Hi, we want a robot vacuum under our own label, made for us under contract. It vacuums and damp-mops, then drives home to a dock that charges it and empties its dust into a bag. The buyers live in flats with pets, hard floors and a few rugs. We plan 300,000 sets a year. It will retail at about €400, so a set has to leave the factory at €130 or less.

The robot should get under furniture that stands 110 mm off the floor, pass between chair legs 420 mm apart and cross 20 mm door sills. People run it at night, so it has to find its way in the dark. It must also reach the dirt along skirting boards. I need 5,500 Pa at the fan, four hours on a charge at the gentlest setting, and a full battery again within eight hours. It should carry 150 ml of water. Owners must be able to clear hair from everything that sweeps without tools. With the robot parked, the dock may take up 420 mm of wall, reach 520 mm out from it and stand 500 mm tall. The bag holds at least 2 litres. People carry the box home, so the set stays under 9 kg. The dock is a 230 V, 1,000 W appliance without an earth. It has to take the mains leads that we already stock, which end in an IEC 60320 C17 connector, and the set must pass IEC 60335.

The factory moulds plastics and assembles small appliances. Its toolroom doesn't do collapsing cores. Screws are driven by hand and get mixed up, so please use no more than five kinds.

---

**What the flat asks of the robot**

Two loads size the drive, and the running time sizes the battery. I estimate the robot at 2.8 kg, with about 10 N on each tyre.

- **Ramp.** The steepest part rises 17.1 mm in 113 mm, or 8.6°. That takes 2.8 × 9.81 × sin 8.6° = 4.1 N.
- **Sill.** A 70 mm wheel against a 20 mm step has a lever of √(35² − 15²) = 31.6 mm. It needs 10 N × 31.6 mm = 0.32 N m.
- **Charge.** 14.4 V × 5.2 Ah = 75 Wh. Four hours leaves an average of 18.7 W.

**Where the choices lie**

| Question | Chosen | Set aside, and why |
|---|---|---|
| Finding the way | Spinning lidar, 96.5 mm high | A camera would leave the robot at its 78.5 mm deck, but needs light |
| Sweeping | Two 28 mm rollers, 29 mm apart | One roller filling the same 57 mm would reach z = 57, where the suction duct runs (40 to 59) |
| Emptying | Backwards through the roller opening | A separate door needs another seal and valve in a bin that the owner removes |
| Tower | Overhangs the parked nose | A straight tower 176 deep brings the parked set to 533 mm; 520 is allowed |
| Mop water | Gravity and felt wicks | A pump adds a motor, a lead and a driver to a €130 set |
| Wheel motors | Brushed, with encoder | Brushless motors cost more, and each wheel needs only 1.7 W |

**Stacking the dock over the nose**

The tower's column is about 100 mm deep. Above the robot it grows to 176 mm, with a sloping underside. The blower hangs under the bag floor at z = 290, and the bag lies above it. The bag's room is 158 × 152 × 104 mm, about 2.5 litres. The strap tops out at 448 mm. The 9 kg limit leaves little for ballast, so the ramp, which reaches out to 443 mm, steadies the tower.

**Wheels that stay down on a sill**

Each gearcase is also the swing arm, 60 mm long. It drops 26°, or 60 × sin 26° = 26 mm. The spring pulls 10.2 N at 33.8 mm above the pivot, which gives 10.2 × 33.8 / 60 = 5.7 N at the tyre with the arm up, and less as it drops. The bumper and bottom cover have sloping front faces that ride up the sill.

| Axis | Rated need | Reduction | Motor |
|---|---|---|---|
| Each wheel, 82 rpm | 0.2 N m, 1.7 W | 57.8:1 | 6 W |
| Both rollers, 1,300 rpm | 0.07 N m, 9.5 W | 7.8:1 | 14 W |
| Side brush, 200 rpm | 0.04 N m, 0.8 W | 31.8:1 | 2 W |

Two wheels push with 2 × 0.2 / 0.035 = 11.4 N, against 4.1 N on the ramp. Their peak of 0.7 N m covers the sill. At that peak the last pair of gears carries 0.7 / 0.0188 = 37 N. With a form factor of 0.3, the tooth sees 37 / (4.6 × 0.8 × 0.3) = 34 MPa, which nylon stands for short peaks. The wheel axle runs in a bronze bush, and each roller gear in a sealed ball bearing.

**One air path, two directions**

The bin's inlet has no flap, because dirt leaves through it. Fresh air for emptying enters by a sprung flap in the bin's wall. The flap must stay shut against the robot's own 5.5 kPa. Its spring gives 8.5 N × 8 mm = 68 N mm. The pressure acts on 31 × 21 mm at 15.2 mm from the hinge, so the flap opens at 68 / (651 × 15.2) = 6.9 kPa. A rigid liner holds the soft suction duct open.

At the dock, kerbs centre the tyres within 1.2 mm a side. The roller guard then presses a seal, which has two lips along each side, by 0.6 mm.

**Pieces at 300,000 a year**

That volume pays for a mould for nearly every plastic piece.

| Pieces | Material | Process and what it asks |
|---|---|---|
| Chassis, cases, bumper, hoods, ramp | ABS | Injection moulding; drafted walls, hollow posts |
| Tower shell, inlet bay, rear panel, bag floor | ABS V0 | The same; flame-retardant around mains |
| Gearcases and gear lids | PA6-GF30 | Moulded; stiff seats for steel pins |
| Gears | Acetal, PA6 | Moulded; wheel stages alternate the two plastics |
| Motor pinions | Brass C360 | Turned and hobbed, then bonded on |
| Bin, its top and lid, bag cover, duct cover | PC | Moulded; tough, and clear where a clog must show |
| Tyres, roller sheaths, suction and exhaust ducts, port seal | TPE | Moulded; soft enough to strip |
| Gaskets, wicks, cloth | Foam, felt, fabric | Die-cut flat |
| Charging pads; dock contacts | Brass C260, nickel | Stamped; cold headed |
| Roller shafts | Stainless 304 | Sawn rod |

The bumper's rim overhangs its wall. One moulding would need a collapsing core, so the rim is moulded apart and welded on. Only the trim ring and trim band are painted.

Motors, lidar, both blowers, battery, sensors, filters, power supply and mains inlet are bought.

**Leads that can't be reached later**

The leads to the battery, cleaning head and bottom cover hang out below and are plugged in before those pieces close. Loose turns give the length for that. The lidar unit passes no lead through its turning joint.

On the dock's power board, mains plugs stand along one edge and low-voltage plugs along the other, 51 mm apart. The supply has a two-pole plug and the charging contacts a three-pole one, so they can't be swapped. The charge switch is off while the blower runs.

The three mains plugs differ too. If they were alike, swapping the inlet's with the supply's would put the blower ahead of the fuse, and an unfused blower can start a fire. So the blower's plug has two poles, the inlet's three and the supply's four, and only the outer poles are wired. These stand 3.96, 7.92 and 11.88 mm apart, so a plug in a wrong socket can't close the circuit. The price is three kinds of plug.

**Building and opening it**

Wheel arms, head, side drive, bin and tank are built on the bench. The arms go into the chassis from above and the hoods close their bearings. Fan, ducts, board and top case follow. The robot is then turned over for bumper, head, battery, cover and rollers. There are four kinds of screw.

The owner takes out bin, tank, rollers and bag by hand, and pulls the caster wheel from its snap seat and the side brush off its shaft.

A screw would keep the side brush's hair out of reach without a tool. Instead, a ring inside its TPU hub snaps 0.3 mm deep into a groove in the shaft. Taken as a ring with a 2.2 mm wall, 4 mm high and of 50 MPa, the hub needs 0.6 × 50 × 3.5 / (0.149 × 4.4³) = 8 N on each side to spread. With 45° slopes and friction of 0.3, the brush comes off at 2 × 8 × 1.3 / 0.7 = 30 N, or somewhat more, as the hub's floor stiffens it. At the motor's peak, a fringe wound round the hub's 22 mm rim pulls with 0.15 / 0.011 = 14 N. One that slips on to the 11 mm neck above it pulls with 0.15 / 0.0055 = 27 N, which is close to the clip's hold if it pulls straight down. In the moulds, the soft hub strips off its core and two slides form the groove.

**Against the brief**

| Target | Verdict |
|---|---|
| 110 mm furniture | Met: 96.5 mm |
| 420 mm chair legs | Met: 353 mm, 366 mm with the bristles out |
| 20 mm sill | Not shown; torque suffices, but climbing by grip alone needs a friction of 31.6 / 15 = 2.1, beyond plain rubber. Tests must show that the tread hooks the edge, or the wheels must grow |
| Works in the dark | To be tested; lidar brings its own light |
| Skirting boards | To be tested; bristles pass the flank by 12.5 mm |
| Homing and emptying | To be tested; the blower must draw 6.9 kPa at the bin to open its flap |
| Mopping among rugs | Open: nothing lifts the cloth or shuts off the water, on a rug or in the dock. Add a lift and a valve, or ask the buyer if owners may take the tank off |
| 5,500 Pa at the fan | Met: rated 5,500 Pa |
| Four hours, gentlest setting | To be tested with slower rollers: at rated loads, shafts and lidar alone take 3.4 + 9.5 + 0.8 + 2 = 15.7 W of the 18.7 W, before losses, fan and electronics. Flat out, 75 Wh / 65 W is about 70 minutes |
| Full in eight hours | Met: 5.2 / 1.2 = 4.3 h plus the final taper |
| 150 ml of water | Met: about 175 ml |
| Hair out without tools | To be tested; rollers lift out and the side brush pulls off at about 30 N, but the clip's hold needs a test on rug fringes |
| Parked dock 420 × 520 × 500 mm | Met: 366 × 456 × 448 mm |
| 2 litre bag | Met: 2.5 litres |
| Under 9 kg | Met: 7.8 kg, which leaves 1.2 kg for mains lead and box |
| 230 V, 1,000 W, no earth | Met: 1,000 W double-insulated blower |
| C17 lead | Met: C18 inlet |
| IEC 60335 | To be tested |
| €130 | Not costed; brushed motors, wicks instead of a pump, and mostly unpainted mouldings serve it, but every piece must be priced before release |
| 300,000 a year | Not shown; the processes suit it, but mould capacity and the time for 113 screws a set must be worked out |
| No collapsing cores; five screws | Met: none; four kinds |

These weak spots stay open:

- Wheel arms and side drive come out only with the top case off.
- The front roller's gears and the side brush's train run acetal on acetal, so their wear needs a life test.
- The dock contacts press with only about 0.8 N each. If they heat up at 1.2 A when soiled, they need stiffer springs.
- There is no stop button. Lifting the robot or pressing any key stops the drives. The test house must confirm that this is enough.

design.py (build123d, millimetres) builds the pieces and their assembly, and ends with product, the parts list, where each made piece names the folder of its shop programs. Its other words: bodies: what moves as one, the first standing still; joins: how the copies of a body hold; joints: a tree, each at 0 in the pose drawn; stops: copies that meet at the end of a range; couples: gears, screws, belts and cables; springs: their two ends; cables: drawn only; order: each copy with the way it comes from, and how far; show: about six seconds of the product at work; bends: pressed aside as the other moves; limbs: a latch, tab or flap that bends as part of its piece; yearly: how many are made in a year; spec: the ratings, loads, sizes and flows of such a product; drives: what moves each axis. Part 1 of 5:

FILE: design.py
"""Robot vacuum with twin rollers, lidar and mop, parked on its auto-empty tower."""
import math
from functools import cache

from build123d import *

# The robot's pieces are drawn from the middle of its axle on its own floor plane: nose toward -y, its left toward +x.
# The dock's pieces are drawn on the room's floor, from the middle of the tower's back.

# ---------------------------------------------------------------- mouldings and fasteners
DRAFT, DEEP_DRAFT, WALL = 0.6, 0.55, 2
BACKLASH = 0.12  # of a tooth's thickness, in modules
PILOT = {2.9: 2.3, 2.2: 1.75}  # thread-forming screws
CLEAR = {2.9: 3.4, 2.2: 2.6, 2.5: 2.9}
SMALL = 2.2

# ---------------------------------------------------------------- robot: skin
PARK_Y, PARK_Z, PITCH = 277, 23, 3
BODY_R, BROW_R, BUMPER_R, RIM_R = 175.5, 155.5, 176.5, 161.5
BUMPER_AT, BUMPER_END, BUMPER_TRAVEL = (0, 3), 10, 3.5
NOSE_AT = (0, BUMPER_AT[1] + BUMPER_TRAVEL)  # the bumper's centre when it is pushed in
SHOULDER = ((155.4, -0.7), (175, 17.5))  # where the brow steps out to the full width
COVER_Z, FLOOR_Z, SEAM_Z, ROOF_Z, DECK_Z, CAP_Z = 10, 18, 73, 74.5, 78.5, 96.5
FLOOR_TOP, RECESS_Z = FLOOR_Z + WALL, DECK_Z - WALL
FLOOR_R, COVER_R, COVER_END = 169.5, 162.3, 48
PANEL_HALF, PANEL_AT, RIB_PITCH = 95, (0, -31), 2
PANEL_PEGS = [(85, -45), (85, 15), (85, 80), (85, 135), (35, 158), (50, -95), (30, 70)]
LIDAR_AT, CAP_R, RING_R, RING_BORE_R, CAP_POSTS, CAP_TRAVEL, CAP_ROCK = (0, -35), 37, 44.3, 40, 5, 1.2, 0.68
LIDAR_Z, LIDAR_EAR, CAP_EAR, CAP_FLANGE_Z = 65.7, 38, 46, 72.5
KEY_R, KEY_SPLIT, KEY_END, KEY_STEM_R, KEY_PITCH = 80, 7.2, 21, 87.5, 13
KEY_BOARD, KEY_BOARD_Z, KEY_SCREW, KEY_SWITCH_H, KEY_TRAVEL = (-30, -125, 30, -97), 67.4, (20, -102), 2.5, 0.25
KEY_FLOAT, KEY_PROP_Y = 0.3, -122  # a key's play above its switch; the rib under the board
GRILLE_FROM, GRILLE_TO, SLOT_COUNT, SLOT_PITCH, SLOT_H = 6, 57, 7, 5.8, 2.6
SLOT_FROM, SLOT_TO, GROOVE_TO, GRILLE_TAB = 8, 25, 46, 55
WINDOW_ANGLES, WINDOW_Z, WINDOW_W, WINDOW_H = (270, 197), 51, 42, 9
RETAINER_Z, BUMPER_Z, TONGUE_Z = 15.3, 17.8, 20.2
RETAINER_ANGLES, RETAINER_R, NOSE_SCREW_R = (184, 209, 234, 258, 282, 306, 331, 356), 172.4, 170
BUMPER_SKID, COVER_SKID = (-173, 21, 45), (-155.8, 15.6, 53)  # y, z and slope of the faces that ride up a 20 mm threshold
BUMPER_SPRING_X, BUMPER_SPRING_Y, BUMPER_PEG_Y, BUMPER_TONGUE = 36, -156, -16, 9
BUMPER_PIVOT_Y, BUMPER_SWING, BUMPER_SIDE = -158, 0.6, 1.8  # a knock on a flank swings it about its nose; the flank's travel

# ---------------------------------------------------------------- robot: inside
CASE_SCREWS, CASE_TOWER_Z = [(48, -121), (87, -81), (156, 27), (90, 41), (47, 41), (114, 120)], 63
COVER_SCREWS = [(66, -116), (68, -57), (152, 8), (57, 38)]
BATTERY, BATTERY_Y, BATTERY_ROOF, BATTERY_LEAD = (137, 37, 37), -87, 51.4, (8, 43)  # the lead's x and z
BATTERY_SOCKET, PLUG_WAY, PLUG_WAY_END = (17, 6), 23, -50  # the pack goes in with its plug on: the width and the rear end of the plug's way
BOARD, BOARD_Z, BOARD_BOSS, BOARD_TOWER, BOARD_T = (-67, -112, 67, -50), 55.5, (61, -101), (50, -56), 1.6
BUMPER_SWITCH, BUMPER_SWITCH_Z = (58, -131), 26
RECEIVER_AT, WALL_SENSOR_AT, BIN_SENSOR_AT, SENSOR_Z = (0, -148), (-151, -43.7), (-68, 41), 46
CLIFFS, CLIFF_SOCKET = [(64, -131.5, 25), (150.5, -18, 270)], 4.5  # x, y, turn; the socket's place along the sensor
PAD_AT, PAD_W, PAD_L, PAD_T, PAD_LEG, PAD_SPLAY = (38, -133), 16, 20, 0.4, 5.4, 30
PAD_SOCKET_AT, PAD_SOCKET = (28, -113.5), (10, 7)
SPEAKER_AT, SPEAKER_D = (-135, 70), 28
FAN_Y, FAN_Z, FAN_X, FAN_D, FAN_EARS, FAN_EAR_Z = 82, 48.3, 106, 54, [(132, 60), (130, 104.5)], 28
FAN_OUTLET = (106, 57, 124, 73)  # x and z of its mouth
FAN_WINDOW, FAN_FLANGE_X, FILTER_GASKET_T = (62, 23.5, 134, 71.5), 98, 4  # y and z of the opening beside the filter

# plugs on the boards' edges: x, y of the mouth, and the way that it faces
MAIN_PLUGS = {"fan": (37.8, -50, 90), "rollers": (23.8, -50, 90), "battery": (8, -50, 90), "lidar": (-9.5, -50, 90), "speaker": (-21, -50, 90), "bin": (-33, -50, 90),
              "left wheel": (67, -68, 0), "left loom": (67, -88, 0), "right wheel": (-67, -68, 180), "right loom": (-67, -88, 180),
              "pads": (36, -112, 270), "keys": (22, -112, 270), "receiver": (-22, -112, 270), "side brush": (-36, -112, 270)}
PLUG_PEGS, PLUG_PEG_D, PLUG_PEG_BACK = {"fan": (-2.35, 2.35), "rollers": (0,), "battery": (-3.85, 3.85)}, 3, 5.08  # Molex Micro-Fit 3.0, 43650
KEY_PLUG = (30, -110, 0)

# wheels
TRACK, WHEEL_D, TYRE_W, RIM_D, TREAD_BLOCKS = 235, 70, 20, 60, 18
AXLE_Z, ARM, ARM_DROP = WHEEL_D / 2, 60, 26
WELL = (103.5, -78, 146, 39)
HOOD_SCREWS, HOOD_ROOF = [(98.5, -79), (112, 44.5), (151.5, -10)], 58
ARM_X, ARM_SPLIT, ARM_OUT, ARM_WALL = 129.3, 138.5, 143.2, 2.2
ARM_NOSE_R, ARM_HUB_R, ARM_EARS = 15, 23, [(-48, 54.4), (-48, 15.6), (25.6, 35)]
ARM_JOURNAL, ARM_STUB, GEAR_X = 28.4, 8, 131.8
WHEEL_STAGES = [(0.5, 12, 48), (0.7, 12, 48), (0.8, 13, 47)]  # module, pinion, wheel: 57.8 to 1
SHIFT = 0.3  # profile shift of the small pinions
LUG_X, LUG_HALF, SPRING_Z, SPRING_PEG_Y = 137, 4, 68.8, 18
DROP_SWITCH, DROP_SWITCH_Z = (126.5, -43), 65.5
DROP_FLAG = (-69, 46, -66, 70)  # y and z; it breaks the switch's beam from 23 of the arm's 26 degrees on
WEB_X, AXLE_BUSH_X = 112.5, 120
MOTOR_SHAFT, MOTOR_BOSS, MOTOR_HOLES = 2, (6.4, 1.7), 17  # face of the 370 motor
HEAD_MOTOR_SHAFT, HEAD_MOTOR_BOSS, HEAD_MOTOR_HOLES = 2.3, (10, 2.6), 16  # face of the 385 motor
PINION_W, BOND_GAP = 4, 0.02  # the pinions are bonded with retaining compound
GEAR_PIN, PIN_DEPTH = (2, 14), 3.25
PIN_SEAT, AXLE_BUSH, BRUSH_BUSH = 2.06, (10, 12, 6), (7, 9, 6)  # the bushes' bore, outside and length
CASTER_AT, CASTER_D, CASTER_WHEEL_D, CASTER_WHEEL_W, CASTER_TRAIL = (0, -135), 42, 22, 16, 8
CASTER_ROOF, CASTER_TOP, STEM_D, STEM_L, CASTER_AXLE = 34, 44, 4, 19, (3, 22)
CASTER_GUSSETS = 6
SNAP_T, SNAP_ROOT, SNAP_SLIT, BARB, BARB_Z = 1.9, 18, 1.3, 0.55, 9.7  # the fingers that keep the caster's axle in

# cleaning head
ROLLER_L, ROLLER_D, ROLLER_Y, ROLLER_Z, VANES, VANE_TWIST = 170, 28, (-25, 4), 14, 6, 50
CORE_D, SHEATH_BORE, ROLLER_SHAFT_D, DRIVE_SQUARE, ROLLER_ENDS = 16, 14.8, 3, 5, (-96, 91.4)
HEAD, HEAD_Z, HEAD_ROOF = (-96, -42, 88.5, 21), 5, 30.6
HEAD_PIVOT, HEAD_ARM_X, HEAD_TAB_X = (-68, 15.8), 84, 28
HEAD_FLOAT, HEAD_DROP = 6, 3  # degrees up and down from where the rollers rest on a flat floor
HEAD_WELL, GUARD_LATCH_X = (-104, -46.5, 104, 29), 60
GUARD_WINDOW, GUARD_NOSE, LIP_T = (ROLLER_Y[0] - 11.8, ROLLER_Y[1] + 12.6), 5, 1
CHIMNEY, CHIMNEY_Z, DUCT_Z = (-34, -21, 34, 0), 38, (40, 59)
LINER_Y = (10, 48)
HEAD_STAGES, IDLER_TEETH = [(0.5, 12, 64), (0.7, 15, 22)], 38  # 7.8 to 1
ROLLER_BEARING, BEARING_BOSS = (10, 15, 4), 17.8  # ball bearing 6700: bore, outside, width
HEAD_GEAR_X, HEAD_LID_X, HEAD_SCREWS = 91, 99.2, [(-39.5, 32), (14, 33)]
CLUSTER_BEARING, MOTOR_BEARING = 70, 92  # degrees from the front roller, and from the cluster

# side brush
BRUSH_AT, BRUSH_R, BRUSH_POSE = (-114, -95), 75, 74
BRUSH_ARM, TUFT_ROOT, TUFT = 38, 31, (-1.2, 3.6, 1.2, 5)  # the tuft's socket: its bottom, and its section
SIDE_STAGE, SIDE_BEARING = (0.5, 12, 38), -42  # three such stages: 31.8 to 1
SIDE_EARS, SIDE_FLOOR, SIDE_TOP, SIDE_LID = [(22, 17.8), (-16.8, 0), (54.3, -6)], 25, 35, 2.2

# bin and mop
BIN_HALF, BIN_Y, BIN_Z, BIN_TOP, TUNNEL_Y = 95, 56.8, 20.2, 72.2, 53.5
DUCT_LIP_Y, DUCT_LIP_FLARE = BIN_Y - 0.5, 63  # the root of the lip that seals on the bin, and its angle to the duct's axis
BIN_STOP_X, BIN_STOP_Z = 55, 32  # two ribs stop the bin before it crushes that lip
LATCH_HALF, LATCH_Y, LATCH_TRAVEL, LATCH_SHELF, LATCH_SPRING_Y = 19.2, 160.4, 2.5, 58, 158
HOOK_Y, FILTER = (152, 156), (68, 29, 128, 66)
FLAP_WINDOW, FLAP_HINGE, FLAP_ARM, FLAP_SPRING_ARM, FLAP_OPEN = (82, 34, 110, 52), (-90.25, 58.2), 14, 8, 30
FLAP_GASKET_T, FLAP_GAP, GRIP_Z = 1.5, 1, 39
BIN_LID, BIN_MOUTH, LEDGE_Z = (72, 145), (-66.5, 69, 66.5, 139.5), 70.2  # the lid's half width and rear edge; the opening under it
LID_HINGE, LID_PIN, LID_OPEN, CATCH_Z, CATCH_FLEX = (60.1, 71.5), 2.4, 106, 61, 10
TANK_R, TANK_Z, TANK_TOP, WATER = 173, 3, 15.5, (123, 66, 156)  # the chamber's half width, front and radius
TANK_TONGUE, TANK_POSTS = (64, 32, 94), [(15, 118), (45, 110), (88, 88), (70, 128)]
BUTTON_Y, BUTTON_X, BUTTON_TRAVEL, FINGER_X = (60, 81), 140, 2, (144, 147.5)
OUTLET_AT, SLIDER_AT, SLIDER_TRAVEL, PLUG_AT = (34, 84), (0, 87), 4, (68, 108)
VENT_Y = (97, 107)  # the vent's holes: over the slider, and over the water
CLOTH_T, CLOTH_RIB_Y = 2.4, (62, 72, 103, 113, 123)  # the floor squeezes the cloth's pile by a third
TANK_GATE = (0, 135)
TANK_ROLLER, BEAD_Y, TAPE_R, TAPE_HALF, TAPE_ANGLE, TAPE_T = (164.5, 6.35), 53, 156, 25, 56, 0.7

# ---------------------------------------------------------------- dock
TOWER_W, TOWER_D, TOWER_R, DOCK_WALL = 236, 176, 31, 3
SEAT_Z, COLUMN_Y, OVERHANG = 23, 99.5, (129.5, 169)  # the slope's height at the column and at the front
SHELL_Z, BAND_Z, LID_Z, TOP_Z, STRAP_Z = 290, (293, 297), 421, 427, 448
RAMP_HALF, RAMP_L, RAMP_KNEE, RAMP_TIP, RAMP_Z = 152.5, 443, 335, 3.5, 0.8
CHOCK, CHOCK_Z, TRACK_RIB_Y, TRACK_RIB_PITCH = (108, 210, 254), 30.5, 322, 7
KERB_PLAY, KERB_FLARE, KERB_H, KERB_Y = 1.2, 12, 4, (-26, -2, 44)  # beside the parked robot's tyres: front, start of the flare, mouth
INLET_BAY, INLET_AT, INLET_X = (17, 68, 75.5, 122), (49, 105), 86
CORD_BAY_Y, CORD_BAY_Z, CORD_SCREW = 10.5, (53, 124), (25, 94)
BEACON, BEACON_Y, BEACON_T = (-45, 72, 45, 96), 97.6, 1.4
EMITTER_X, BEACON_SLOT = 15, (14.5, 77, 40, 91)  # the wall between the two slots shades each beam at the centre line
BAY_SCREWS, BAY_EAR_Z, PANEL_SCREWS, PANEL_EAR_Z = [(78, 24), (92, 87)], 90, [(38, 19), (-72, 20)], 58
BAY_VENT = (101, 49)
FLUTE_PITCH, FLUTE_DEPTH = 5.6, 0.8
DISH, DISH_DEPTH, STRAP_W, STRAP_T, STRAP_X = (106, 71, 14), 12, 27.5, 2.5, 53.4
RISER_AT, RISER_D, BLOWER_AT, CUP_EAR_R = (-80, 62), 44, (8, 88), 70
LEGS_REAR, LEG_FRONT, LEG_Z, LEG_BORE = [(58, 26), (-50, 27)], (88, 140), 165, 17
SHELL_SCREWS, DOCK_FEET = [(45, 88), (-45, 88), (95, 30), (-88, 22)], [(60, 14), (135, 190), (120, 390)]
DUCT_PLAN = [(-102, 38), (-58, 38), (-58, 240), (64, 240), (64, 292), (-102, 292)]
DUCT_SCREWS, DUCT_FLOOR = [(-50, 45), (-110, 135), (-110, 212), (-50, 205), (72, 246), (72, 286), (-110, 286), (0, 145)], 5
PORT, PORT_SEAL = (22, 243, 60, 289), (86, -39, 19.8)  # the seal's half width, front and rear under the robot
SEAL_LIP, SEAL_LIP_PITCH = 0.8, 2.4  # it has two lips along each side
POWER_BOARD, POWER_BOARD_Z, BOARD_INSET = (-36, 19, 28, 79), 33, 4
BEACON_BOARD, BEACON_BOARD_Z, BEACON_SCREW = (-30, 71, 30, 94), 80, (25, 86)
SUPPLY, SUPPLY_EARS, DOCK_LEAD_HOLE = (40, 46, 98, 80), [(34.5, 63), (103.5, 63)], (0, 88)
POWER_PLUGS = {"inlet": (21, 34), "blower": (21, 48), "supply mains": (21, 62), "supply": (-30, 33), "contacts": (-30, 66), "beacon": (-30, 49)}  # upright
BEACON_PLUGS = {"power": (-10, 71, 270), "bag": (10, 71, 270)}
HOLDER, HOLDER_Z, SPOUT_Z, BAG_SENSOR_AT = (-102, 38, -58, 86), 382, 358, (-76, 112)
BLOWER_Z, CUP_FLOOR, CUP_RIM, CUP_EAR_T = 268, 158.5, 280, 5
DOCK_FILTER_D, DOCK_FILTER_Z, GROMMET_AT = 96, 281, (-85, 112)
CONTACT_SEAT, CONTACT_FLANGE, CONTACT_TRAVEL = 9.5, 23.5, 1.5  # a contact goes that far each way from where the robot holds it

# wire, outside diameter, active coils, free length, fitted length
SPRINGS = {"wheel": (0.8, 8, 38, 44, SPRING_PEG_Y - 2 + ARM - LUG_HALF), "bumper": (0.4, 6.6, 8, 28, 18), "cap": (0.3, 4.6, 4, 8.5, CAP_FLANGE_Z - LIDAR_Z - WALL),
           "latch": (0.6, 9.6, 5, 19, 12), "flap": (0.8, 9.6, 4, 18.5, 12), "contact": (0.45, 7.6, 12, 22, CONTACT_FLANGE - CONTACT_SEAT)}
WHEEL_SPRING_TENSION = 2  # newtons wound into its closed coils

# ---------------------------------------------------------------- sketches and features
ADD, CUT, KEEP = Mode.ADD, Mode.SUBTRACT, Mode.INTERSECT
SIDE, FRONT = Plane.YZ, Plane.XZ  # sketches in (y, z) drawn along x, and in (x, z) drawn along y
FAR = 500


def polar(radius, angle, about=(0, 0)):
    return about[0] + radius * math.cos(math.radians(angle)), about[1] + radius * math.sin(math.radians(angle))


def both(points):
    """The points and their mirror images across the middle."""
    return [(side * x, *rest) for x, *rest in points for side in (1, -1)]


def discs(d, *centres):
    with BuildSketch() as s:
        with Locations(*(centres or [(0, 0)])):
            Circle(d / 2)
    return s.sketch


def rect(x0, y0, x1, y1, r=0):
    with BuildSketch() as s:
        with Locations(((x0 + x1) / 2, (y0 + y1) / 2)):
            RectangleRounded(abs(x1 - x0), abs(y1 - y0), r) if r else Rectangle(abs(x1 - x0), abs(y1 - y0))
    return s.sketch


def rects(w, h, centres, r=0):
    with BuildSketch() as s:
        with Locations(*centres):
            RectangleRounded(w, h, r) if r else Rectangle(w, h)
    return s.sketch


def outline(*corners):
    """A polygon; a third number rounds that corner."""
    points = [c[:2] for c in corners]
    if sum(a[0] * b[1] - a[1] * b[0] for a, b in zip(points, points[1:] + points[:1])) < 0:
        points.reverse()
    with BuildSketch() as s:
        Polygon(*points, align=None)
        for x, y, r in (c for c in corners if len(c) == 3):
            fillet(s.vertices().sort_by_distance((x, y, 0))[0], r)
    return s.sketch


def sector(r0, r1, a0, a1, about=(0, 0)):
    with BuildSketch() as s:
        with BuildLine():
            for r in (r0, r1):
                CenterArc(about, r, a0, a1 - a0)
            for a in (a0, a1):
                Line(polar(r0, a, about), polar(r1, a, about))
        make_face()
    return s.sketch


def hull(*circles):
    """A belt line round circles (x, y, r), given anticlockwise."""
    turn = [math.degrees(math.atan2(b[1] - a[1], b[0] - a[0]) - math.acos((a[2] - b[2]) / math.dist(a[:2], b[:2])))
            for a, b in zip(circles, circles[1:] + circles[:1])]
    with BuildSketch() as s:
        with BuildLine():
            for k, (a, b) in enumerate(zip(circles, circles[1:] + circles[:1])):
                CenterArc(a[:2], a[2], turn[k - 1], (turn[k] - turn[k - 1]) % 360)
                Line(polar(a[2], turn[k], a), polar(b[2], turn[k], b))
        make_face()
    return s.sketch


def flatted(d, across):
    """A shaft's section with two flats."""
    return discs(d) & rect(-d, -across / 2, d, across / 2)


def teeth(module, count, shift=0.0, phase=0.0):
    """20 degree involute teeth with backlash; the first tooth points along the phase angle."""
    pitch, pressure = module * count / 2, math.radians(20)
    base, tip, root = pitch * math.cos(pressure), pitch + module * (1 + shift), pitch - module * (1.25 - shift)
    involute = lambda a: math.tan(a) - a
    thick = module * (math.pi / 2 + 2 * shift * math.tan(pressure) - BACKLASH)
    half = lambda r: math.degrees(thick / (2 * pitch) + involute(pressure) - involute(math.acos(min(base / r, 1))))
    low = max(root, base) if base - root > 0.2 * module else root
    flank, edges = (low, (low + tip) / 2, tip), []
    for k in range(count):
        middle = phase + 360 * k / count
        for way in (-1, 1):
            edges.append(Edge.make_three_point_arc(*(polar(r, middle + way * half(r)) for r in flank)))
            if low > root:
                edges.append(Edge.make_line(polar(root, middle + way * half(low)), polar(low, middle + way * half(low))))
        edges.append(Edge.make_line(polar(tip, middle - half(tip)), polar(tip, middle + half(tip))))
        edges.append(Edge.make_line(polar(root, middle + half(low)), polar(root, middle + 360 / count - half(low))))
    face = Face(Wire(edges))
    return face if face.normal_at().Z > 0 else -face


def prisms(sketches, start, end, draft=0.0, on=Plane.XY):
    """The sketches drawn out from start to end. They have their size at start; a positive draft thins them toward end."""
    start, end = (-start, -end) if on is FRONT else (start, end)
    way, solids = math.copysign(1, end - start), []
    for sketch in sketches if isinstance(sketches, list) else [sketches]:
        for face in sketch.faces():
            solid = Solid.extrude(face if face.normal_at().Z > 0 else -face, (0, 0, end - start))
            if draft:
                walls = [f for f in solid.faces() if abs(f.normal_at().Z) < 0.5]
                solid = solid.draft(walls, Plane(origin=(0, 0, 0), z_dir=(0, 0, way)), draft)
            solids.append(solid.moved(on.location * Pos(0, 0, start)))
    return solids


def pad(sketches, start, end, draft=0.0, on=Plane.XY, mode=ADD):
    add(prisms(sketches, start, end, draft, on), mode=mode)


def pocket(sketches, start, end, draft=0.0, on=Plane.XY):
    pad(sketches, start, end, draft, on, CUT)


def ribs(sketches, root, top, on=Plane.XY):
    """Ribs and posts that have the sketch's size at their top, and thicken toward the root."""
    pad(sketches, top, root, -DRAFT, on)


def holes(d, centres, start, end, on=Plane.XY, draft=0.0):
    pocket(discs(d, *centres), start, end, draft, on)


def lathed(profile, centres=((0, 0),), on=Plane.XY):
    """Solids of revolution from a profile of (radius, height)."""
    profile = [(r, -h if on is FRONT else h, *rest) for r, h, *rest in profile]
    solid = Solid.revolve(outline(*profile).faces()[0].moved(Plane.XZ.location), 360, Axis.Z)
    return [solid.moved(on.location * Pos(*c)) for c in centres]


def turned(profile, centres=((0, 0),), on=Plane.XY, mode=ADD):
    add(lathed(profile, centres, on), mode=mode)


def pilots(centres, mouth, floor, screw=2.9, on=Plane.XY):
    """Cored holes for thread-forming screws, with a lead-in."""
    way, r = math.copysign(1, mouth - floor), PILOT[screw] / 2
    taper = abs(mouth - floor) * math.tan(math.radians(DEEP_DRAFT))
    turned([(0, floor), (r - taper, floor), (r, mouth - way * 0.3), (r + 0.3, mouth), (0, mouth)], centres, on, CUT)


def pin_seats(centres, mouth, floor, on=Plane.XY):
    """Blind holes for the gears' pins, with a lead-in."""
    way, r = math.copysign(1, mouth - floor), PIN_SEAT / 2
    turned([(0, floor), (r, floor), (r, mouth - way * 0.4), (r + 0.4, mouth), (0, mouth)], centres, on, CUT)


def bosses(centres, root, top, screw=2.9, on=Plane.XY, floor=None):
    ribs(discs(2.15 * screw, *centres), root, top, on)
    pilots(centres, top, root if floor is None else floor, screw, on)


def towers(centres, base, top, bore, roof):
    """Hollow posts that are cored from the far side of the wall they stand on."""
    way = math.copysign(1, top - base)
    ribs(discs(bore + 3.4, *centres), base + way * 0.5, top)
    holes(bore, centres, top - way * roof, base - way, draft=-DRAFT)


def spun(sketch, at, angle):
    return sketch.moved(Pos(*at) * Rot(0, 0, angle))


def pair(sketch):
    return [sketch, sketch.mirror(Plane.YZ)]


def grown(box, by):
    return box[0] - by, box[1] - by, box[2] + by, box[3] + by


def common(first, *others):
    for other in others:
        first = (first & other).solids()[0]
    return first


def mirrored(piece):
    with BuildPart() as p:
        add(piece.mirror(Plane.YZ))
    return p.part


def slope(angle):
    return math.tan(math.radians(angle))


def spacing(stage):
    """The centre distance of a pair of gears."""
    return stage[0] * (stage[1] + stage[2]) / 2


def meshed(phase, count, mate, bearing):
    """The phase of a gear of `mate` teeth that stands at that bearing from one of `count` teeth."""
    return (bearing + 180 + 180 / mate + (bearing - phase) * count / mate) % (360 / mate)


def bearing(a, b):
    return math.degrees(math.atan2(b[1] - a[1], b[0] - a[0]))


# ---------------------------------------------------------------- places that follow from the sizes
PARKED = Pos(0, PARK_Y, PARK_Z) * Rot(-PITCH, 0, 0)
PIVOT, AXLE = (-ARM, AXLE_Z), (0, AXLE_Z)
WHEEL_PINS = [(-ARM + spacing(WHEEL_STAGES[0]), AXLE_Z), (-spacing(WHEEL_STAGES[2]), AXLE_Z)]
WHEEL_MOTOR_SCREWS = [(-ARM, AXLE_Z + side * MOTOR_HOLES / 2) for side in (1, -1)]
ROLLERS = [(y, ROLLER_Z) for y in ROLLER_Y]
HEAD_CLUSTER = polar(spacing(HEAD_STAGES[1]), CLUSTER_BEARING, ROLLERS[0])
HEAD_MOTOR = polar(spacing(HEAD_STAGES[0]), MOTOR_BEARING, HEAD_CLUSTER)
HEAD_MOTOR_SCREWS = [(HEAD_MOTOR[0], HEAD_MOTOR[1] + side * HEAD_MOTOR_HOLES / 2) for side in (1, -1)]
_near, _far, _span = (HEAD_STAGES[1][0] * (HEAD_STAGES[1][1] + IDLER_TEETH) / 2, HEAD_STAGES[1][0] * (HEAD_STAGES[1][2] + IDLER_TEETH) / 2,
                      math.dist(HEAD_CLUSTER, ROLLERS[1]))
HEAD_IDLER = polar(_near, bearing(HEAD_CLUSTER, ROLLERS[1]) + math.degrees(math.acos((_near**2 + _span**2 - _far**2) / (2 * _near * _span))), HEAD_CLUSTER)
HEAD_TAB_END = HEAD_WELL[3] - 1
HEAD_STOP_Z = HEAD_PIVOT[1] + 1 + (HEAD_TAB_END - HEAD_PIVOT[0]) * math.sin(math.radians(HEAD_FLOAT))
HEAD_REST_Z = HEAD_PIVOT[1] - 2 - (HEAD_WELL[1] - HEAD_PIVOT[0]) * slope(HEAD_DROP)
SIDE_AXES = [(k * spacing(SIDE_STAGE), 0) for k in range(4)]  # brush, two clusters, motor
SIDE_MOTOR_SCREWS = [(SIDE_AXES[3][0], side * MOTOR_HOLES / 2) for side in (1, -1)]
SIDE_DRIVE = Pos(*BRUSH_AT) * Rot(0, 0, SIDE_BEARING)
SIDE_SCREWS = [polar(math.hypot(*e), SIDE_BEARING + bearing((0, 0), e), BRUSH_AT) for e in SIDE_EARS]
LIDAR_SCREWS = [(LIDAR_AT[0] + a * LIDAR_EAR, LIDAR_AT[1] + b * LIDAR_EAR) for a in (1, -1) for b in (1, -1)]
CAP_PEGS = [(LIDAR_AT[0], LIDAR_AT[1] + side * CAP_EAR) for side in (1, -1)]
RING_PEGS = [polar((RING_R + RING_BORE_R) / 2 + 0.3, a, LIDAR_AT) for a in (45, 135, 225, 315)]
KEY_STEMS = [polar(KEY_STEM_R, 270 + k * KEY_PITCH, PANEL_AT) for k in (0, 1, -1)]
RETAINER_SCREWS = [polar(NOSE_SCREW_R if abs(a - 270) < 20 else RETAINER_R, a, BUMPER_AT) for a in RETAINER_ANGLES]
ALL_COVER_SCREWS = both(COVER_SCREWS)
CLIFF_PLACES = [(side * x, y, 90 + side * (turn - 90)) for x, y, turn in CLIFFS for side in (1, -1)]
CLIFF_SOCKETS = [polar(CLIFF_SOCKET, turn, (x, y)) for x, y, turn in CLIFFS]
CLOTH_Z = TANK_Z - 2 * TAPE_T
FLAP_Y, FLAP_SPRING_X = sum(FLAP_WINDOW[::2]) / 2, FLAP_HINGE[0] + FLAP_SPRING_ARM
GRILLE_MID, GRILLE_Z = (GRILLE_FROM + GRILLE_TO) / 2, (FLOOR_TOP + SEAM_Z) / 2
LEGS = LEGS_REAR + both([LEG_FRONT])
CUP_SCREWS = [polar(CUP_EAR_R, a, BLOWER_AT) for a in (0, 90, 180, 270)]
HOLDER_SCREWS = [(RISER_AT[0], HOLDER[1] - 6), (RISER_AT[0], HOLDER[3] + 6)]
POWER_SCREWS = [(POWER_BOARD[0] + BOARD_INSET, POWER_BOARD[1] + BOARD_INSET), (POWER_BOARD[2] - BOARD_INSET, POWER_BOARD[3] - BOARD_INSET),
                (POWER_BOARD[0] + BOARD_INSET, POWER_BOARD[3] - BOARD_INSET), (POWER_BOARD[2] - BOARD_INSET, POWER_BOARD[1] + BOARD_INSET)]
CONTACT = tuple((PARKED * Pos(*PAD_AT, COVER_Z - PAD_T)).position)
CONTACTS = both([CONTACT[:2]])


def deck_z(y):
    """The height of the ramp's parking deck."""
    return PARK_Z + (PARK_Y - y) * slope(PITCH)


# ---------------------------------------------------------------- robot: chassis and covers
def behind_shoulder(inset=0.0):
    (x0, y0), (x1, y1) = SHOULDER
    run, lift = (y1 - y0) / (x1 - x0), inset * math.dist(*SHOULDER) / (x1 - x0)
    return outline(*[(side * x, y) for side in (1, -1) for x, y in [(x0 - 20, y0 - 20 * run + lift), (x1 + 20, y1 + 20 * run + lift), (x1 + 20, FAR)][::side]])


def case_plan(inset=0.0):
    with BuildSketch() as s:
        add(discs(2 * (BODY_R - inset)) & behind_shoulder(inset))
        add(discs(2 * (BROW_R - inset), BUMPER_AT))
        for (x, y), r in zip(SHOULDER, (10 + inset, 7 - inset)):
            for side in (1, -1):
                fillet(s.vertices().sort_by_distance((side * x, y, 0))[0], r)
    return s.sketch


def panel_plan(grow=0.0):
    half = PANEL_HALF + grow
    return discs(2 * half, PANEL_AT) + rect(-half, PANEL_AT[1], half, BODY_R + 10)


def key_plan(a0, a1, inset=0.0):
    """Part of the key strip, in degrees from straight ahead; the strip's ends sweep round on the inside."""
    trim = math.degrees(inset / KEY_STEM_R)
    with BuildSketch() as s:
        add(sector(KEY_R + inset, PANEL_HALF - inset, 270 + a0 + trim, 270 + a1 - trim, PANEL_AT))
        for a in (a for a in (a0, a1) if abs(a) == KEY_END):
            fillet(s.vertices().sort_by_distance((*polar(KEY_R, 270 + a, PANEL_AT), 0))[0], 12 - inset)
    return s.sketch


def latch_notch():
    return rect(-LATCH_HALF - 0.4, LATCH_Y - 0.4, LATCH_HALF + 0.4, BODY_R + 10, 5.4)


def battery_plan(grow):
    return rects(BATTERY[0] + 2 * grow, BATTERY[1] + 2 * grow, [(0, BATTERY_Y)], grow + 0.5)


def head_ledges(front, rear):
    return pair(rect(HEAD_TAB_X - 6, front, HEAD_TAB_X + 6, rear))


SENSOR_TOWERS, TOWER_BORE, CASE_BORE = [WALL_SENSOR_AT, BIN_SENSOR_AT], 4.6, 6.6


def make_chassis():
    with BuildPart() as p:
        # floor, with the wells, slots and clearance holes
        floor = discs(2 * FLOOR_R, NOSE_AT) & rect(-FAR, -FAR, FAR, 20)
        floor += discs(2 * BODY_R - 1) & behind_shoulder(0.2) & rect(-FAR, 0, FAR, FAR)
        pad(floor, FLOOR_Z, FLOOR_TOP)
        tabs = [spun(rect(150, side * GRILLE_TAB - 6.4, FAR, side * GRILLE_TAB + 6.4), (0, 0), a) & sector(171.1, 173.4, a - 30, a + 30)
                for a in (GRILLE_MID, 180 - GRILLE_MID) for side in (1, -1)]
        spring_end = BUMPER_SPRING_Y + SPRINGS["bumper"][4]
        spring_window = rect(BUMPER_SPRING_X - 4, -FAR, BUMPER_SPRING_X + 4, spring_end) - rects(2.8, 10, [(BUMPER_SPRING_X, spring_end)])
        pocket([rect(*HEAD_WELL), rect(-88, 92, 88, FAR, 6), *pair(rect(HEAD_ARM_X - 5, HEAD_PIVOT[0] - 3, HEAD_ARM_X + 5, HEAD_WELL[1] + 1)), *tabs,
                *pair(spring_window), *pair(rect(164.3 - BUMPER_SIDE, BUMPER_PEG_Y, FAR, BUMPER_PEG_Y + 4 + BUMPER_TRAVEL)), discs(BRUSH_BUSH[1] + 3.7, BRUSH_AT),
                discs(6 + 2 * BUMPER_SIDE, *both([(RETAINER_SCREWS[-1][0], RETAINER_SCREWS[-1][1] + BUMPER_TRAVEL / 2)]))], FLOOR_Z, FLOOR_TOP)
        # windows for the plugs of the cliff sensors and the charging pads; guides beside the bumper's tongues
        pocket([*[spun(rects(8, 5.2, [(CLIFF_SOCKET, 0)], 1), c[:2], c[2]) for c in CLIFF_PLACES], rects(7, 5.2, [PAD_SOCKET_AT], 1)], FLOOR_Z, FLOOR_TOP)
        pad(rects(1.6, 5, both([(BUMPER_SPRING_X - BUMPER_TONGUE - 1.05, BUMPER_PIVOT_Y)]), 0.7), FLOOR_TOP, FLOOR_TOP + 3)
        pad(rects(8, 2, both([(BUMPER_SPRING_X, spring_end + 1)])), FLOOR_TOP, FLOOR_TOP + 3)
        # walls of the head's well, and the ledges that stop its float
        ribs([rect(-76, HEAD_WELL[1] - 2.2, 76, HEAD_WELL[1] - 0.4), rect(-104.5, HEAD_WELL[3] + 0.4, 104.5, HEAD_WELL[3] + 2.2)], FLOOR_TOP, HEAD_STOP_Z + WALL)
        pocket(head_ledges(HEAD_WELL[3] - 2, HEAD_WELL[3] + 0.5), HEAD_STOP_Z, FLOOR_Z - 1, -DRAFT)
        pad(head_ledges(HEAD_WELL[3] - 5, HEAD_WELL[3] + 1), HEAD_STOP_Z, HEAD_STOP_Z + WALL)
        # wheel collars with the lower halves of the arm's bearings
        ribs(pair(rect(*WELL, 3)), FLOOR_Z, AXLE_Z)
        pocket(pair(rect(*grown(WELL, -WALL), 1)), AXLE_Z, FLOOR_Z - 1, DRAFT)
        for side in (1, -1):
            holes(ARM_JOURNAL + 0.4, [PIVOT], side * (WELL[0] - 1), side * (WELL[0] + 3), SIDE)
            holes(ARM_STUB + 0.4, [PIVOT], side * (WELL[2] - 3), side * (WELL[2] + 1), SIDE)
        # battery and caster pockets
        ribs(battery_plan(2.5), FLOOR_TOP, BATTERY_ROOF)
        pocket(battery_plan(0.5), BATTERY_ROOF - WALL, FLOOR_Z - 1, -DRAFT)
        pocket(rect(BATTERY_LEAD[0] - PLUG_WAY / 2, BATTERY_Y + BATTERY[1] / 2 - 1, BATTERY_LEAD[0] + PLUG_WAY / 2, PLUG_WAY_END), FLOOR_Z, BATTERY_ROOF, -DRAFT)
        towers([CASTER_AT], FLOOR_Z, CASTER_ROOF + WALL, CASTER_D + 2, WALL)
        ribs(discs(STEM_D + 4, CASTER_AT), CASTER_ROOF + WALL, CASTER_TOP)
        ribs([spun(rect(STEM_D / 2 + 1, -0.7, CASTER_D / 2 + 2.2, 0.7), CASTER_AT, 360 * k / CASTER_GUSSETS) for k in range(CASTER_GUSSETS)], CASTER_ROOF + WALL, CASTER_TOP - 1)
        holes(STEM_D + 0.2, [CASTER_AT], CASTER_TOP, CASTER_ROOF, draft=-DEEP_DRAFT)
        # bin tunnel, with notches for the air flap, the duct, the bin sensor and the fan; its right wall holds the bin against the gasket
        ribs(rect(-BIN_HALF - 1.8, TUNNEL_Y, BIN_HALF + 2.4, 142) - rect(-BIN_HALF - 0.3, TUNNEL_Y + 1.5, BIN_HALF + 0.9, FAR), FLOOR_TOP, ROOF_Z)
        pocket(rect(-BIN_HALF - 5, FLAP_WINDOW[0] - 2, 2 - BIN_HALF, FLAP_WINDOW[2] + 2), FLAP_WINDOW[1] - 2, ROOF_Z + 1, -DRAFT)
        pocket(rect(CHIMNEY[0] - 1.5, TUNNEL_Y - 3, CHIMNEY[2] + 1.5, TUNNEL_Y + 4), DUCT_Z[0], ROOF_Z + 1, -DRAFT)
        pocket(rects(16, 8, [(BIN_SENSOR_AT[0], TUNNEL_Y)]), SENSOR_Z, ROOF_Z + 1, -DRAFT)
        pocket(rect(BIN_HALF - 2, FAN_WINDOW[0], BIN_HALF + 5, FAN_WINDOW[2]), FAN_WINDOW[1], ROOF_Z + 1, -DRAFT)
        ribs(pair(rect(BIN_STOP_X - 0.7, TUNNEL_Y + 1, BIN_STOP_X + 0.7, BIN_Y + (BIN_TOP - BIN_STOP_Z) * slope(DRAFT))), FLOOR_TOP, BIN_STOP_Z)
        # walls behind the bumper's ends
        ribs(pair(behind_shoulder(1) & rect(SHOULDER[0][0] - 1, -10, 171.8, 30) - behind_shoulder(2.5)), FLOOR_TOP, SEAM_Z)
        # screw towers and bosses
        towers(both(CASE_SCREWS), FLOOR_Z, CASE_TOWER_Z, CASE_BORE, WALL)
        holes(CLEAR[2.9], both(CASE_SCREWS), CASE_TOWER_Z - WALL, CASE_TOWER_Z)
        for places, top in ((both([BOARD_TOWER]), BOARD_Z), (SENSOR_TOWERS, SENSOR_Z)):
            towers(places, FLOOR_Z, top, TOWER_BORE, 6)
            pilots(places, top, top - 6, SMALL)
        bosses(both([BOARD_BOSS]), BATTERY_ROOF, BOARD_Z, SMALL, floor=BATTERY_ROOF - 1)
        ribs(rects(20, 1.4, [(0, KEY_PROP_Y)]), CASTER_ROOF + WALL, KEY_BOARD_Z)
        bosses([RECEIVER_AT], CASTER_ROOF + WALL, SENSOR_Z, SMALL)
        bosses(both([BUMPER_SWITCH]), FLOOR_TOP, BUMPER_SWITCH_Z, SMALL)
        bosses(both(HOOD_SCREWS), FLOOR_TOP, AXLE_Z)
        bosses(SIDE_SCREWS, FLOOR_TOP, SIDE_TOP - WALL)
        bosses(FAN_EARS, FLOOR_TOP, FAN_EAR_Z, floor=FLOOR_TOP - 0.5)
        ribs(discs(6.2, *ALL_COVER_SCREWS), FLOOR_TOP, FLOOR_Z + 12)
        pilots(ALL_COVER_SCREWS, FLOOR_Z, FLOOR_Z + 12)
        pad(discs(SPEAKER_D + 3.4, SPEAKER_AT) - discs(SPEAKER_D + 0.4, SPEAKER_AT), FLOOR_TOP, FLOOR_TOP + 3)
    return p.part


def make_top_case():
    with BuildPart() as p:
        pad(case_plan(), SEAM_Z, SEAM_Z + 2.5)
        pad(case_plan(), SEAM_Z + 2.5, DECK_Z, 22)
        pad(discs(2 * RIM_R + 8, BUMPER_AT) & rect(-FAR, -FAR, FAR, SHOULDER[0][1] - 3), SEAM_Z, ROOF_Z)  # dust ledge under the bumper's rim
        pocket(case_plan(WALL), SEAM_Z, RECESS_Z)
        # sunken floor for the centre panel, which is also the roof of the bin's tunnel
        pad(panel_plan(2.3) & discs(2 * BODY_R - 2), ROOF_Z, RECESS_Z)
        pocket(panel_plan(0.4), RECESS_Z, DECK_Z)
        pocket(rect(-BIN_HALF - 0.6, 100, BIN_HALF + 0.6, FAR), SEAM_Z, ROOF_Z)
        pocket([discs(2 * RING_BORE_R, LIDAR_AT), key_plan(-KEY_END, KEY_END, -0.2), latch_notch(), rect(-8.5, HOOK_Y[0] - 0.5, 8.5, HOOK_Y[1] + 0.2),
                discs(3, *both(PANEL_PEGS)), discs(2, *RING_PEGS)], ROOF_Z, RECESS_Z)
        # bosses, the cap's guide pegs, and ribs that keep the grilles and the ducts in place
        for x, y in CASE_SCREWS:
            root = ROOF_Z if x < PANEL_HALF and y > 0 else RECESS_Z
            bosses(both([(x, y)]), root, CASE_TOWER_Z, floor=root + 0.2)
        bosses(LIDAR_SCREWS, ROOF_Z, LIDAR_Z + WALL, floor=ROOF_Z + 0.9)
        bosses(both([KEY_SCREW]), ROOF_Z, KEY_BOARD_Z + BOARD_T, SMALL)
        ribs(discs(3, *CAP_PEGS), ROOF_Z, LIDAR_Z + 2.5)
        keeper = math.degrees(GRILLE_TAB / BODY_R)
        pad([sector(169.5, 171.1, a + side * keeper - 3, a + side * keeper + 3) for a in (GRILLE_MID, 180 - GRILLE_MID) for side in (1, -1)], RECESS_Z - 3, RECESS_Z)
        ribs(rect(BIN_HALF + 5, FAN_WINDOW[0] + 10, BIN_HALF + 6.4, FAN_WINDOW[2] - 10), RECESS_Z, FAN_WINDOW[3] - 3.5)
        ribs(rect(CHIMNEY[0], TUNNEL_Y + 0.1, CHIMNEY[2], TUNNEL_Y + 1.4), ROOF_Z, DUCT_Z[1])
    return p.part

def make_centre_panel():
    with BuildPart() as p:
        plan = (panel_plan() & discs(2 * BODY_R - 0.8)) - [discs(2 * RING_R + 0.4, LIDAR_AT), key_plan(-KEY_END, KEY_END, -0.2), latch_notch()]
        pad(plan, RECESS_Z, DECK_Z)
        count = round(PANEL_HALF / RIB_PITCH) - 2
        flute = outline((0, DECK_Z - 0.3), (0.8, DECK_Z + 0.1), (-0.8, DECK_Z + 0.1))
        pocket([flute.moved(Pos((k + 0.5) * RIB_PITCH, 0)) for k in range(-count, count)], -BODY_R, BODY_R + 1, 0, FRONT)
        turned([(0, RECESS_Z), (1.54, RECESS_Z), (1.54, ROOF_Z + 0.4), (1.2, ROOF_Z + 0.1), (0, ROOF_Z + 0.1)], both(PANEL_PEGS))  # pegs, welded by ultrasound
    return p.part


def make_trim_ring():
    with BuildPart() as p:
        turned([(RING_BORE_R, RECESS_Z), (RING_R, RECESS_Z), (RING_R, DECK_Z), (RING_BORE_R + 0.6, DECK_Z), (RING_BORE_R, DECK_Z - 0.6)], [LIDAR_AT])
        turned([(0, RECESS_Z), (0.92, RECESS_Z), (0.92, ROOF_Z + 0.4), (0.65, ROOF_Z + 0.1), (0, ROOF_Z + 0.1)], RING_PEGS)
    return p.part


CAP_TOP_R, CAP_SKIRT_R, CAP_SKIRT_Z, CAP_SILL_Z = 34.3, 35.6, 87.5, 77.5


def make_lidar_cap():
    skirt = [(CAP_SKIRT_R, CAP_SKIRT_Z), (CAP_SKIRT_R - 1.9, CAP_SKIRT_Z)]
    flank = [(1.65, CAP_FLANGE_Z), (1.8, CAP_SKIRT_Z - 0.4, 2.4), (6, CAP_SKIRT_Z + 0.4)]
    with BuildPart() as p:
        turned([(0, CAP_Z), (CAP_TOP_R - 1, CAP_Z), (CAP_TOP_R, CAP_Z - 1), *skirt, (CAP_TOP_R - 1.7, CAP_Z - 2.5), (CAP_TOP_R - 2.2, CAP_Z - WALL), (0, CAP_Z - WALL)], [LIDAR_AT])
        ring = lathed([(CAP_R - 2.3, CAP_SILL_Z - 2.5), (CAP_R + 1, CAP_SILL_Z - 2.5), (CAP_R + 1, CAP_SILL_Z), (CAP_R + 0.4, CAP_SILL_Z), *skirt])[0]
        post = common(prisms(outline(*flank, *[(-y, *rest) for y, *rest in flank[::-1]]), CAP_R - 8, CAP_R + 5, 0, SIDE)[0], ring)
        add([spun(post, LIDAR_AT, 270 + 360 * k / CAP_POSTS) for k in range(CAP_POSTS)])
        turned([(CAP_R + 0.5, CAP_FLANGE_Z), (CAP_R + 5, CAP_FLANGE_Z), (CAP_R + 5, ROOF_Z), (RING_BORE_R - 0.25, ROOF_Z), (RING_BORE_R - 0.35, CAP_SILL_Z - 0.5),
                (RING_BORE_R - 0.9, CAP_SILL_Z), (CAP_R + 0.4, CAP_SILL_Z)], [LIDAR_AT])
        pad(rects(9, 2 * CAP_EAR + 9, [LIDAR_AT], 4) - discs(2 * CAP_R + 4, LIDAR_AT), CAP_FLANGE_Z, ROOF_Z)
        holes(3.5, CAP_PEGS, CAP_FLANGE_Z, ROOF_Z)
    return p.part


KEY_FLANGE = ROOF_Z - KEY_FLOAT - 1.2, ROOF_Z - KEY_FLOAT


def key(a0, a1, stem):
    with BuildPart() as p:
        pad(key_plan(a0, a1, 0.15), KEY_FLANGE[1], DECK_Z, 1.5)
        pad(key_plan(a0, a1, 0.15) + sector(KEY_R - 1.5, PANEL_HALF + 1.4, 270 + a0 + 1, 270 + min(a1, KEY_END - 5) - 1, PANEL_AT), *KEY_FLANGE)
        pocket(key_plan(a0, a1, 1.5), KEY_FLANGE[0], DECK_Z - 1.5, 1)
        ribs(discs(2.4, stem), DECK_Z - 1.5, KEY_BOARD_Z + BOARD_T + KEY_SWITCH_H)
    return p.part


def make_power_key():
    return key(-KEY_SPLIT, KEY_SPLIT, KEY_STEMS[0])


def make_spot_key():
    return key(KEY_SPLIT, KEY_END, KEY_STEMS[1])


def make_dock_key():
    return mirrored(make_spot_key())


def make_side_grille():
    """It is the same above and below its middle, so that the right one is the left one turned over."""
    half, high = (GRILLE_TO - GRILLE_FROM) / 2, (SEAM_Z - FLOOR_TOP) / 2
    across = lambda angle: BODY_R * math.sin(math.radians(angle - GRILLE_MID))
    levels = [(k - SLOT_COUNT // 2) * SLOT_PITCH for k in range(SLOT_COUNT)]
    with BuildPart() as p:
        with BuildSketch(FRONT.rotated((0, 0, -half))):  # the wall is very slightly crowned for the mould
            with BuildLine():
                for r in (BODY_R - WALL, BODY_R):
                    ThreePointArc((r - 0.05, -high), (r, 0), (r - 0.05, high))
                for z in (-high, high):
                    Line((BODY_R - WALL - 0.05, z), (BODY_R - 0.05, z))
            make_face()
        revolve(axis=Axis.Z, revolution_arc=2 * half)
        tabs = [rect(y - 6, side * (high - 3), y + 6, side * (high + 2)) for y in (GRILLE_TAB, -GRILLE_TAB) for side in (1, -1)]
        inner, outer = prisms(sector(BODY_R - 4.2, BODY_R - 2.2, -half, half), -FAR, FAR)[0], prisms(sector(BODY_R - 3, BODY_R - 1, -half, half), -high, high)[0]
        for tab in prisms(tabs, 170, 158, DRAFT, SIDE):
            add([common(tab, inner), common(tab, outer)])
        pocket([rect(across(SLOT_FROM), z - SLOT_H / 2, across(SLOT_TO), z + SLOT_H / 2, 1.2) for z in levels], 155, BODY_R + 1, 0, SIDE)
        # each slot runs on as a groove that fades toward the rear
        span = prisms(rect(160, across(SLOT_TO) - 2, FAR, across(GROOVE_TO)), -high, high)[0]
        for z in levels:
            add(common(lathed([(BODY_R - 0.9, z), (BODY_R + 1, z - 2.1), (BODY_R + 1, z + 2.1)], [(0, 2)])[0], span), mode=CUT)
        pocket(spun(rect(-FAR, 0, BIN_HALF + 0.4, FAR), (0, 0), -GRILLE_MID), -FAR, FAR)  # the end beside the bin
    return p.part


def pad_legs(out=0.0):
    return [(x, y + side * ((PAD_L - PAD_T) / 2 + out)) for x, y in both([PAD_AT]) for side in (1, -1)]


def skid(y, z, angle):
    """What a sloping face cuts away under the nose."""
    return prisms(outline((y - 5, z + 5 * slope(angle)), (y + z / slope(angle), 0), (y - 5, 0)), -FAR, FAR, 0, SIDE)


def spring_room():
    return prisms(rects(8, 12, both([(BUMPER_SPRING_X, BUMPER_SPRING_Y + 5)])), FLOOR_Z - 1.8, FLOOR_Z)


def make_bottom_cover():
    inside = COVER_Z + WALL
    with BuildPart() as p:
        turned([(0, COVER_Z), (COVER_R - 3, COVER_Z), (COVER_R - 0.1, COVER_Z + 3), (COVER_R, FLOOR_Z), (COVER_R - 1.9, FLOOR_Z), (COVER_R - 2, COVER_Z + 3.8),
                (COVER_R - 3.8, inside), (0, inside)], [NOSE_AT])
        pad(rect(-FAR, COVER_END - WALL, FAR, COVER_END + 5) & discs(2 * COVER_R - 7, NOSE_AT), FLOOR_Z, inside, -DRAFT)
        pocket(rect(-FAR, COVER_END, FAR, FAR), FLOOR_Z, COVER_Z, -DRAFT)
        # openings
        pocket([rect(HEAD_WELL[0], HEAD_WELL[1], HEAD_WELL[2], HEAD_WELL[3] - 4), *pair(rect(WELL[0], -64, WELL[2] - 1.5, 34, 3)), discs(14, BRUSH_AT),
                *head_ledges(HEAD_WELL[3] - 5, HEAD_WELL[3]),
                *[spun(rects(17, 4.6, [(0, 0)]), c[:2], c[2]) for c in CLIFF_PLACES], rects(PAD_W + 0.3, 1, pad_legs(PAD_T / 2 - 0.5))], COVER_Z, inside)
        add(skid(*COVER_SKID), mode=CUT)
        holes(CASTER_D + 3, [CASTER_AT], COVER_Z, FLOOR_Z, draft=-DRAFT)
        add(spring_room(), mode=CUT)
        # screw cups, sensor pockets, the head's saddles and rests, the tank's guides
        towers(ALL_COVER_SCREWS, COVER_Z, FLOOR_Z, CASE_BORE, WALL)
        holes(CLEAR[2.9], ALL_COVER_SCREWS, FLOOR_Z - WALL, FLOOR_Z)
        pad([spun(rects(22.8, 9.6, [(0, 0)]) - rects(20.4, 7.2, [(0, 0)]), c[:2], c[2]) for c in CLIFF_PLACES], inside, inside + 2.5)
        pad(rects(PAD_SOCKET[0] + 2.8, PAD_SOCKET[1] + 2.8, [PAD_SOCKET_AT]) - rects(PAD_SOCKET[0] + 0.4, PAD_SOCKET[1] + 0.4, [PAD_SOCKET_AT]), inside, inside + 2.5)
        saddles = both([(HEAD_ARM_X + side * 5.6, HEAD_PIVOT[0]) for side in (1, -1)])
        ribs(rects(2.4, 13, saddles), inside, FLOOR_Z)
        y, z = HEAD_PIVOT
        for x, _ in saddles:
            pocket(hull((y, z, 2.15), (y, z + 4, 2.25)), x - 2, x + 2, 0, SIDE)
        pad(rects(8, 2, both([(HEAD_ARM_X, HEAD_WELL[1] - 1)])), inside, HEAD_REST_Z)
        x0, y0, x1 = TANK_TONGUE
        ribs(pair(rect(x1 + 0.3, y0, x1 + 1.9, COVER_END - 1)), inside, FLOOR_Z)
        pocket(pair(rect(x0 - 0.25, COVER_END - 4, x1 + 0.25, COVER_END + 1)), inside, FLOOR_Z, -DRAFT)
        pocket(pair(rect(FINGER_X[0] - BUTTON_TRAVEL - 0.4, COVER_END - 4, FINGER_X[1] + 0.3, COVER_END + 1)), inside, FLOOR_Z, -DRAFT)
    return p.part


def make_charging_pad(splay=PAD_SPLAY):
    """Its legs are spread behind the cover once it is fitted."""
    half, t, knee = PAD_L / 2, PAD_T, PAD_T + WALL
    tip = polar(PAD_LEG - knee - t * slope(splay / 2), 90 - splay, (half, knee))
    bend = [(half, knee), tip, polar(t, 180 - splay, tip), (half - t, knee + t * slope(splay / 2))]
    leg = [(half, 0, 2 * t), *(bend if splay else bend[1:3]), (half - t, t, t)]
    with BuildPart() as p:
        pad(outline(*leg, *[(-y, *rest) for y, *rest in leg[::-1]]), -PAD_W / 2, PAD_W / 2, 0, SIDE)
    return p.part


# ---------------------------------------------------------------- robot: bumper
def bumper_cone(inset, low=BUMPER_Z):
    return prisms(discs(2 * (BUMPER_R - inset), BUMPER_AT), SEAM_Z, low, DRAFT)[0]


def front_window(grow=0.0):
    return prisms(rects(WINDOW_W + 2 * grow, WINDOW_H + 2 * grow, [(0, WINDOW_Z)], WINDOW_H / 2 + grow - 0.2), -160, -220, 0, FRONT)


def bumper_slides():
    """The front window, and the side window, whose slide draws straight out to the right."""
    y = polar(BUMPER_R, WINDOW_ANGLES[1], BUMPER_AT)[1]
    return front_window(), prisms(rects(WINDOW_W - 2, WINDOW_H, [(y, WINDOW_Z)], WINDOW_H / 2 - 0.2), -150, -220, 0, SIDE)


def make_bumper():
    with BuildPart() as p:
        add(bumper_cone(0))
        add(bumper_cone(WALL, TONGUE_Z + WALL), mode=CUT)
        holes(2 * BUMPER_R - 5.2, [BUMPER_AT], BUMPER_Z, TONGUE_Z)
        # inner flange, with the tongues that ride on the chassis and the pegs for the springs
        tongues = [*pair(rect(BUMPER_SPRING_X - BUMPER_TONGUE, -FAR, BUMPER_SPRING_X + BUMPER_TONGUE, BUMPER_SPRING_Y)), rects(2.8, 10, both([(BUMPER_SPRING_X, BUMPER_SPRING_Y)])),
                   *pair(rect(BUMPER_SWITCH[0] - 3, -FAR, BUMPER_SWITCH[0] + 3, BUMPER_SWITCH[1] - 10)), *pair(rect(162, -36, FAR, -26))]
        pocket(discs(2 * FLOOR_R + 1.4, BUMPER_AT) - tongues, TONGUE_Z, TONGUE_Z + WALL)
        pocket(discs(2 * BUMPER_R - 5.2, BUMPER_AT) & rect(-FAR, 0, FAR, FAR), TONGUE_Z, TONGUE_Z + WALL)
        pocket(rect(-FAR, BUMPER_END, FAR, FAR), SEAM_Z, BUMPER_Z, -DRAFT)
        pad(rects(8, 2, both([(BUMPER_SPRING_X, BUMPER_SPRING_Y - 1)])), TONGUE_Z + WALL, TONGUE_Z + WALL + 2.5)
        ribs(pair(rect(BUMPER_SWITCH[0] - 0.8, -161.5, BUMPER_SWITCH[0] + 0.8, BUMPER_SWITCH[1] - 10.5)), TONGUE_Z + WALL, BUMPER_SWITCH_Z + 5)  # flags for the switches
        pad([discs(4.4, *RETAINER_SCREWS), discs(2 * BUMPER_R - 4, BUMPER_AT) & rect(-FAR, -FAR, FAR, BUMPER_SKID[0] + 4.7)], BUMPER_Z, TONGUE_Z)
        add(skid(*BUMPER_SKID), mode=CUT)
        pad(discs(4.4, *RETAINER_SCREWS), TONGUE_Z + WALL, TONGUE_Z + WALL + 2)
        pilots(RETAINER_SCREWS, BUMPER_Z, TONGUE_Z + WALL + 2, SMALL)
        add([solid for slide in bumper_slides() for solid in slide], mode=CUT)
    return p.part


def make_bumper_rim():
    # It overhangs the wall, so it is moulded apart and welded on
    with BuildPart() as p:
        turned([(RIM_R, RECESS_Z - 0.2), (BUMPER_R - 3, RECESS_Z - 0.2), (BUMPER_R - 2.1, SEAM_Z + 2), (BUMPER_R - 2, SEAM_Z), (BUMPER_R, SEAM_Z), (BUMPER_R - 0.1, SEAM_Z + 2.5),
                (BUMPER_R - 1.8, DECK_Z), (RIM_R + 0.4, DECK_Z)], [BUMPER_AT])
        turned([(BUMPER_R - 3.4, SEAM_Z - 1.5), (BUMPER_R - 2.2, SEAM_Z - 1.5), (BUMPER_R - 2.1, SEAM_Z), (BUMPER_R - 1.5, SEAM_Z), (BUMPER_R - 1.5, RECESS_Z),
                (BUMPER_R - 3.5, RECESS_Z)], [BUMPER_AT])  # locating lip
        end = [(RIM_R - 1, -4.5), (RIM_R + 4.5, 3.7), (RIM_R + 9.5, BUMPER_END - 1.7), (RIM_R + 12, BUMPER_END), (200, BUMPER_END), (200, FAR)]
        pocket(outline(*end, *[(-x, y) for x, y in end[::-1]]), SEAM_Z - 2, DECK_Z, -DRAFT)
    return p.part


def make_bumper_retainer():
    with BuildPart() as p:
        turned([(COVER_R + 0.7, RETAINER_Z), (BUMPER_R - 2, RETAINER_Z), (BUMPER_R - 0.6, RETAINER_Z + 1.4), (BUMPER_R - 0.6, BUMPER_Z), (COVER_R + 0.7, BUMPER_Z)], [BUMPER_AT])
        pocket(rect(-FAR, BUMPER_END - 0.6, FAR, FAR), RETAINER_Z, BUMPER_Z)
        holes(2 * COVER_R + 1.2, both([(BUMPER_SIDE, BUMPER_AT[1])]), RETAINER_Z, BUMPER_Z)  # room for the flanks to give
        add(skid(*BUMPER_SKID), mode=CUT)
        holes(CLEAR[SMALL], RETAINER_SCREWS, RETAINER_Z, BUMPER_Z)
        holes(4.6, RETAINER_SCREWS, RETAINER_Z, RETAINER_Z + 1)
        pad(pair(rect(164.5, BUMPER_PEG_Y, 168.5, BUMPER_PEG_Y + 4)), BUMPER_Z, FLOOR_TOP)  # pegs: the bumper's stops
    return p.part


def make_sensor_window():
    with BuildPart() as p:
        add(bumper_cone(WALL))
        add(bumper_cone(WALL + 1.5), mode=CUT)
        add(front_window(2.5), mode=KEEP)
    return p.part
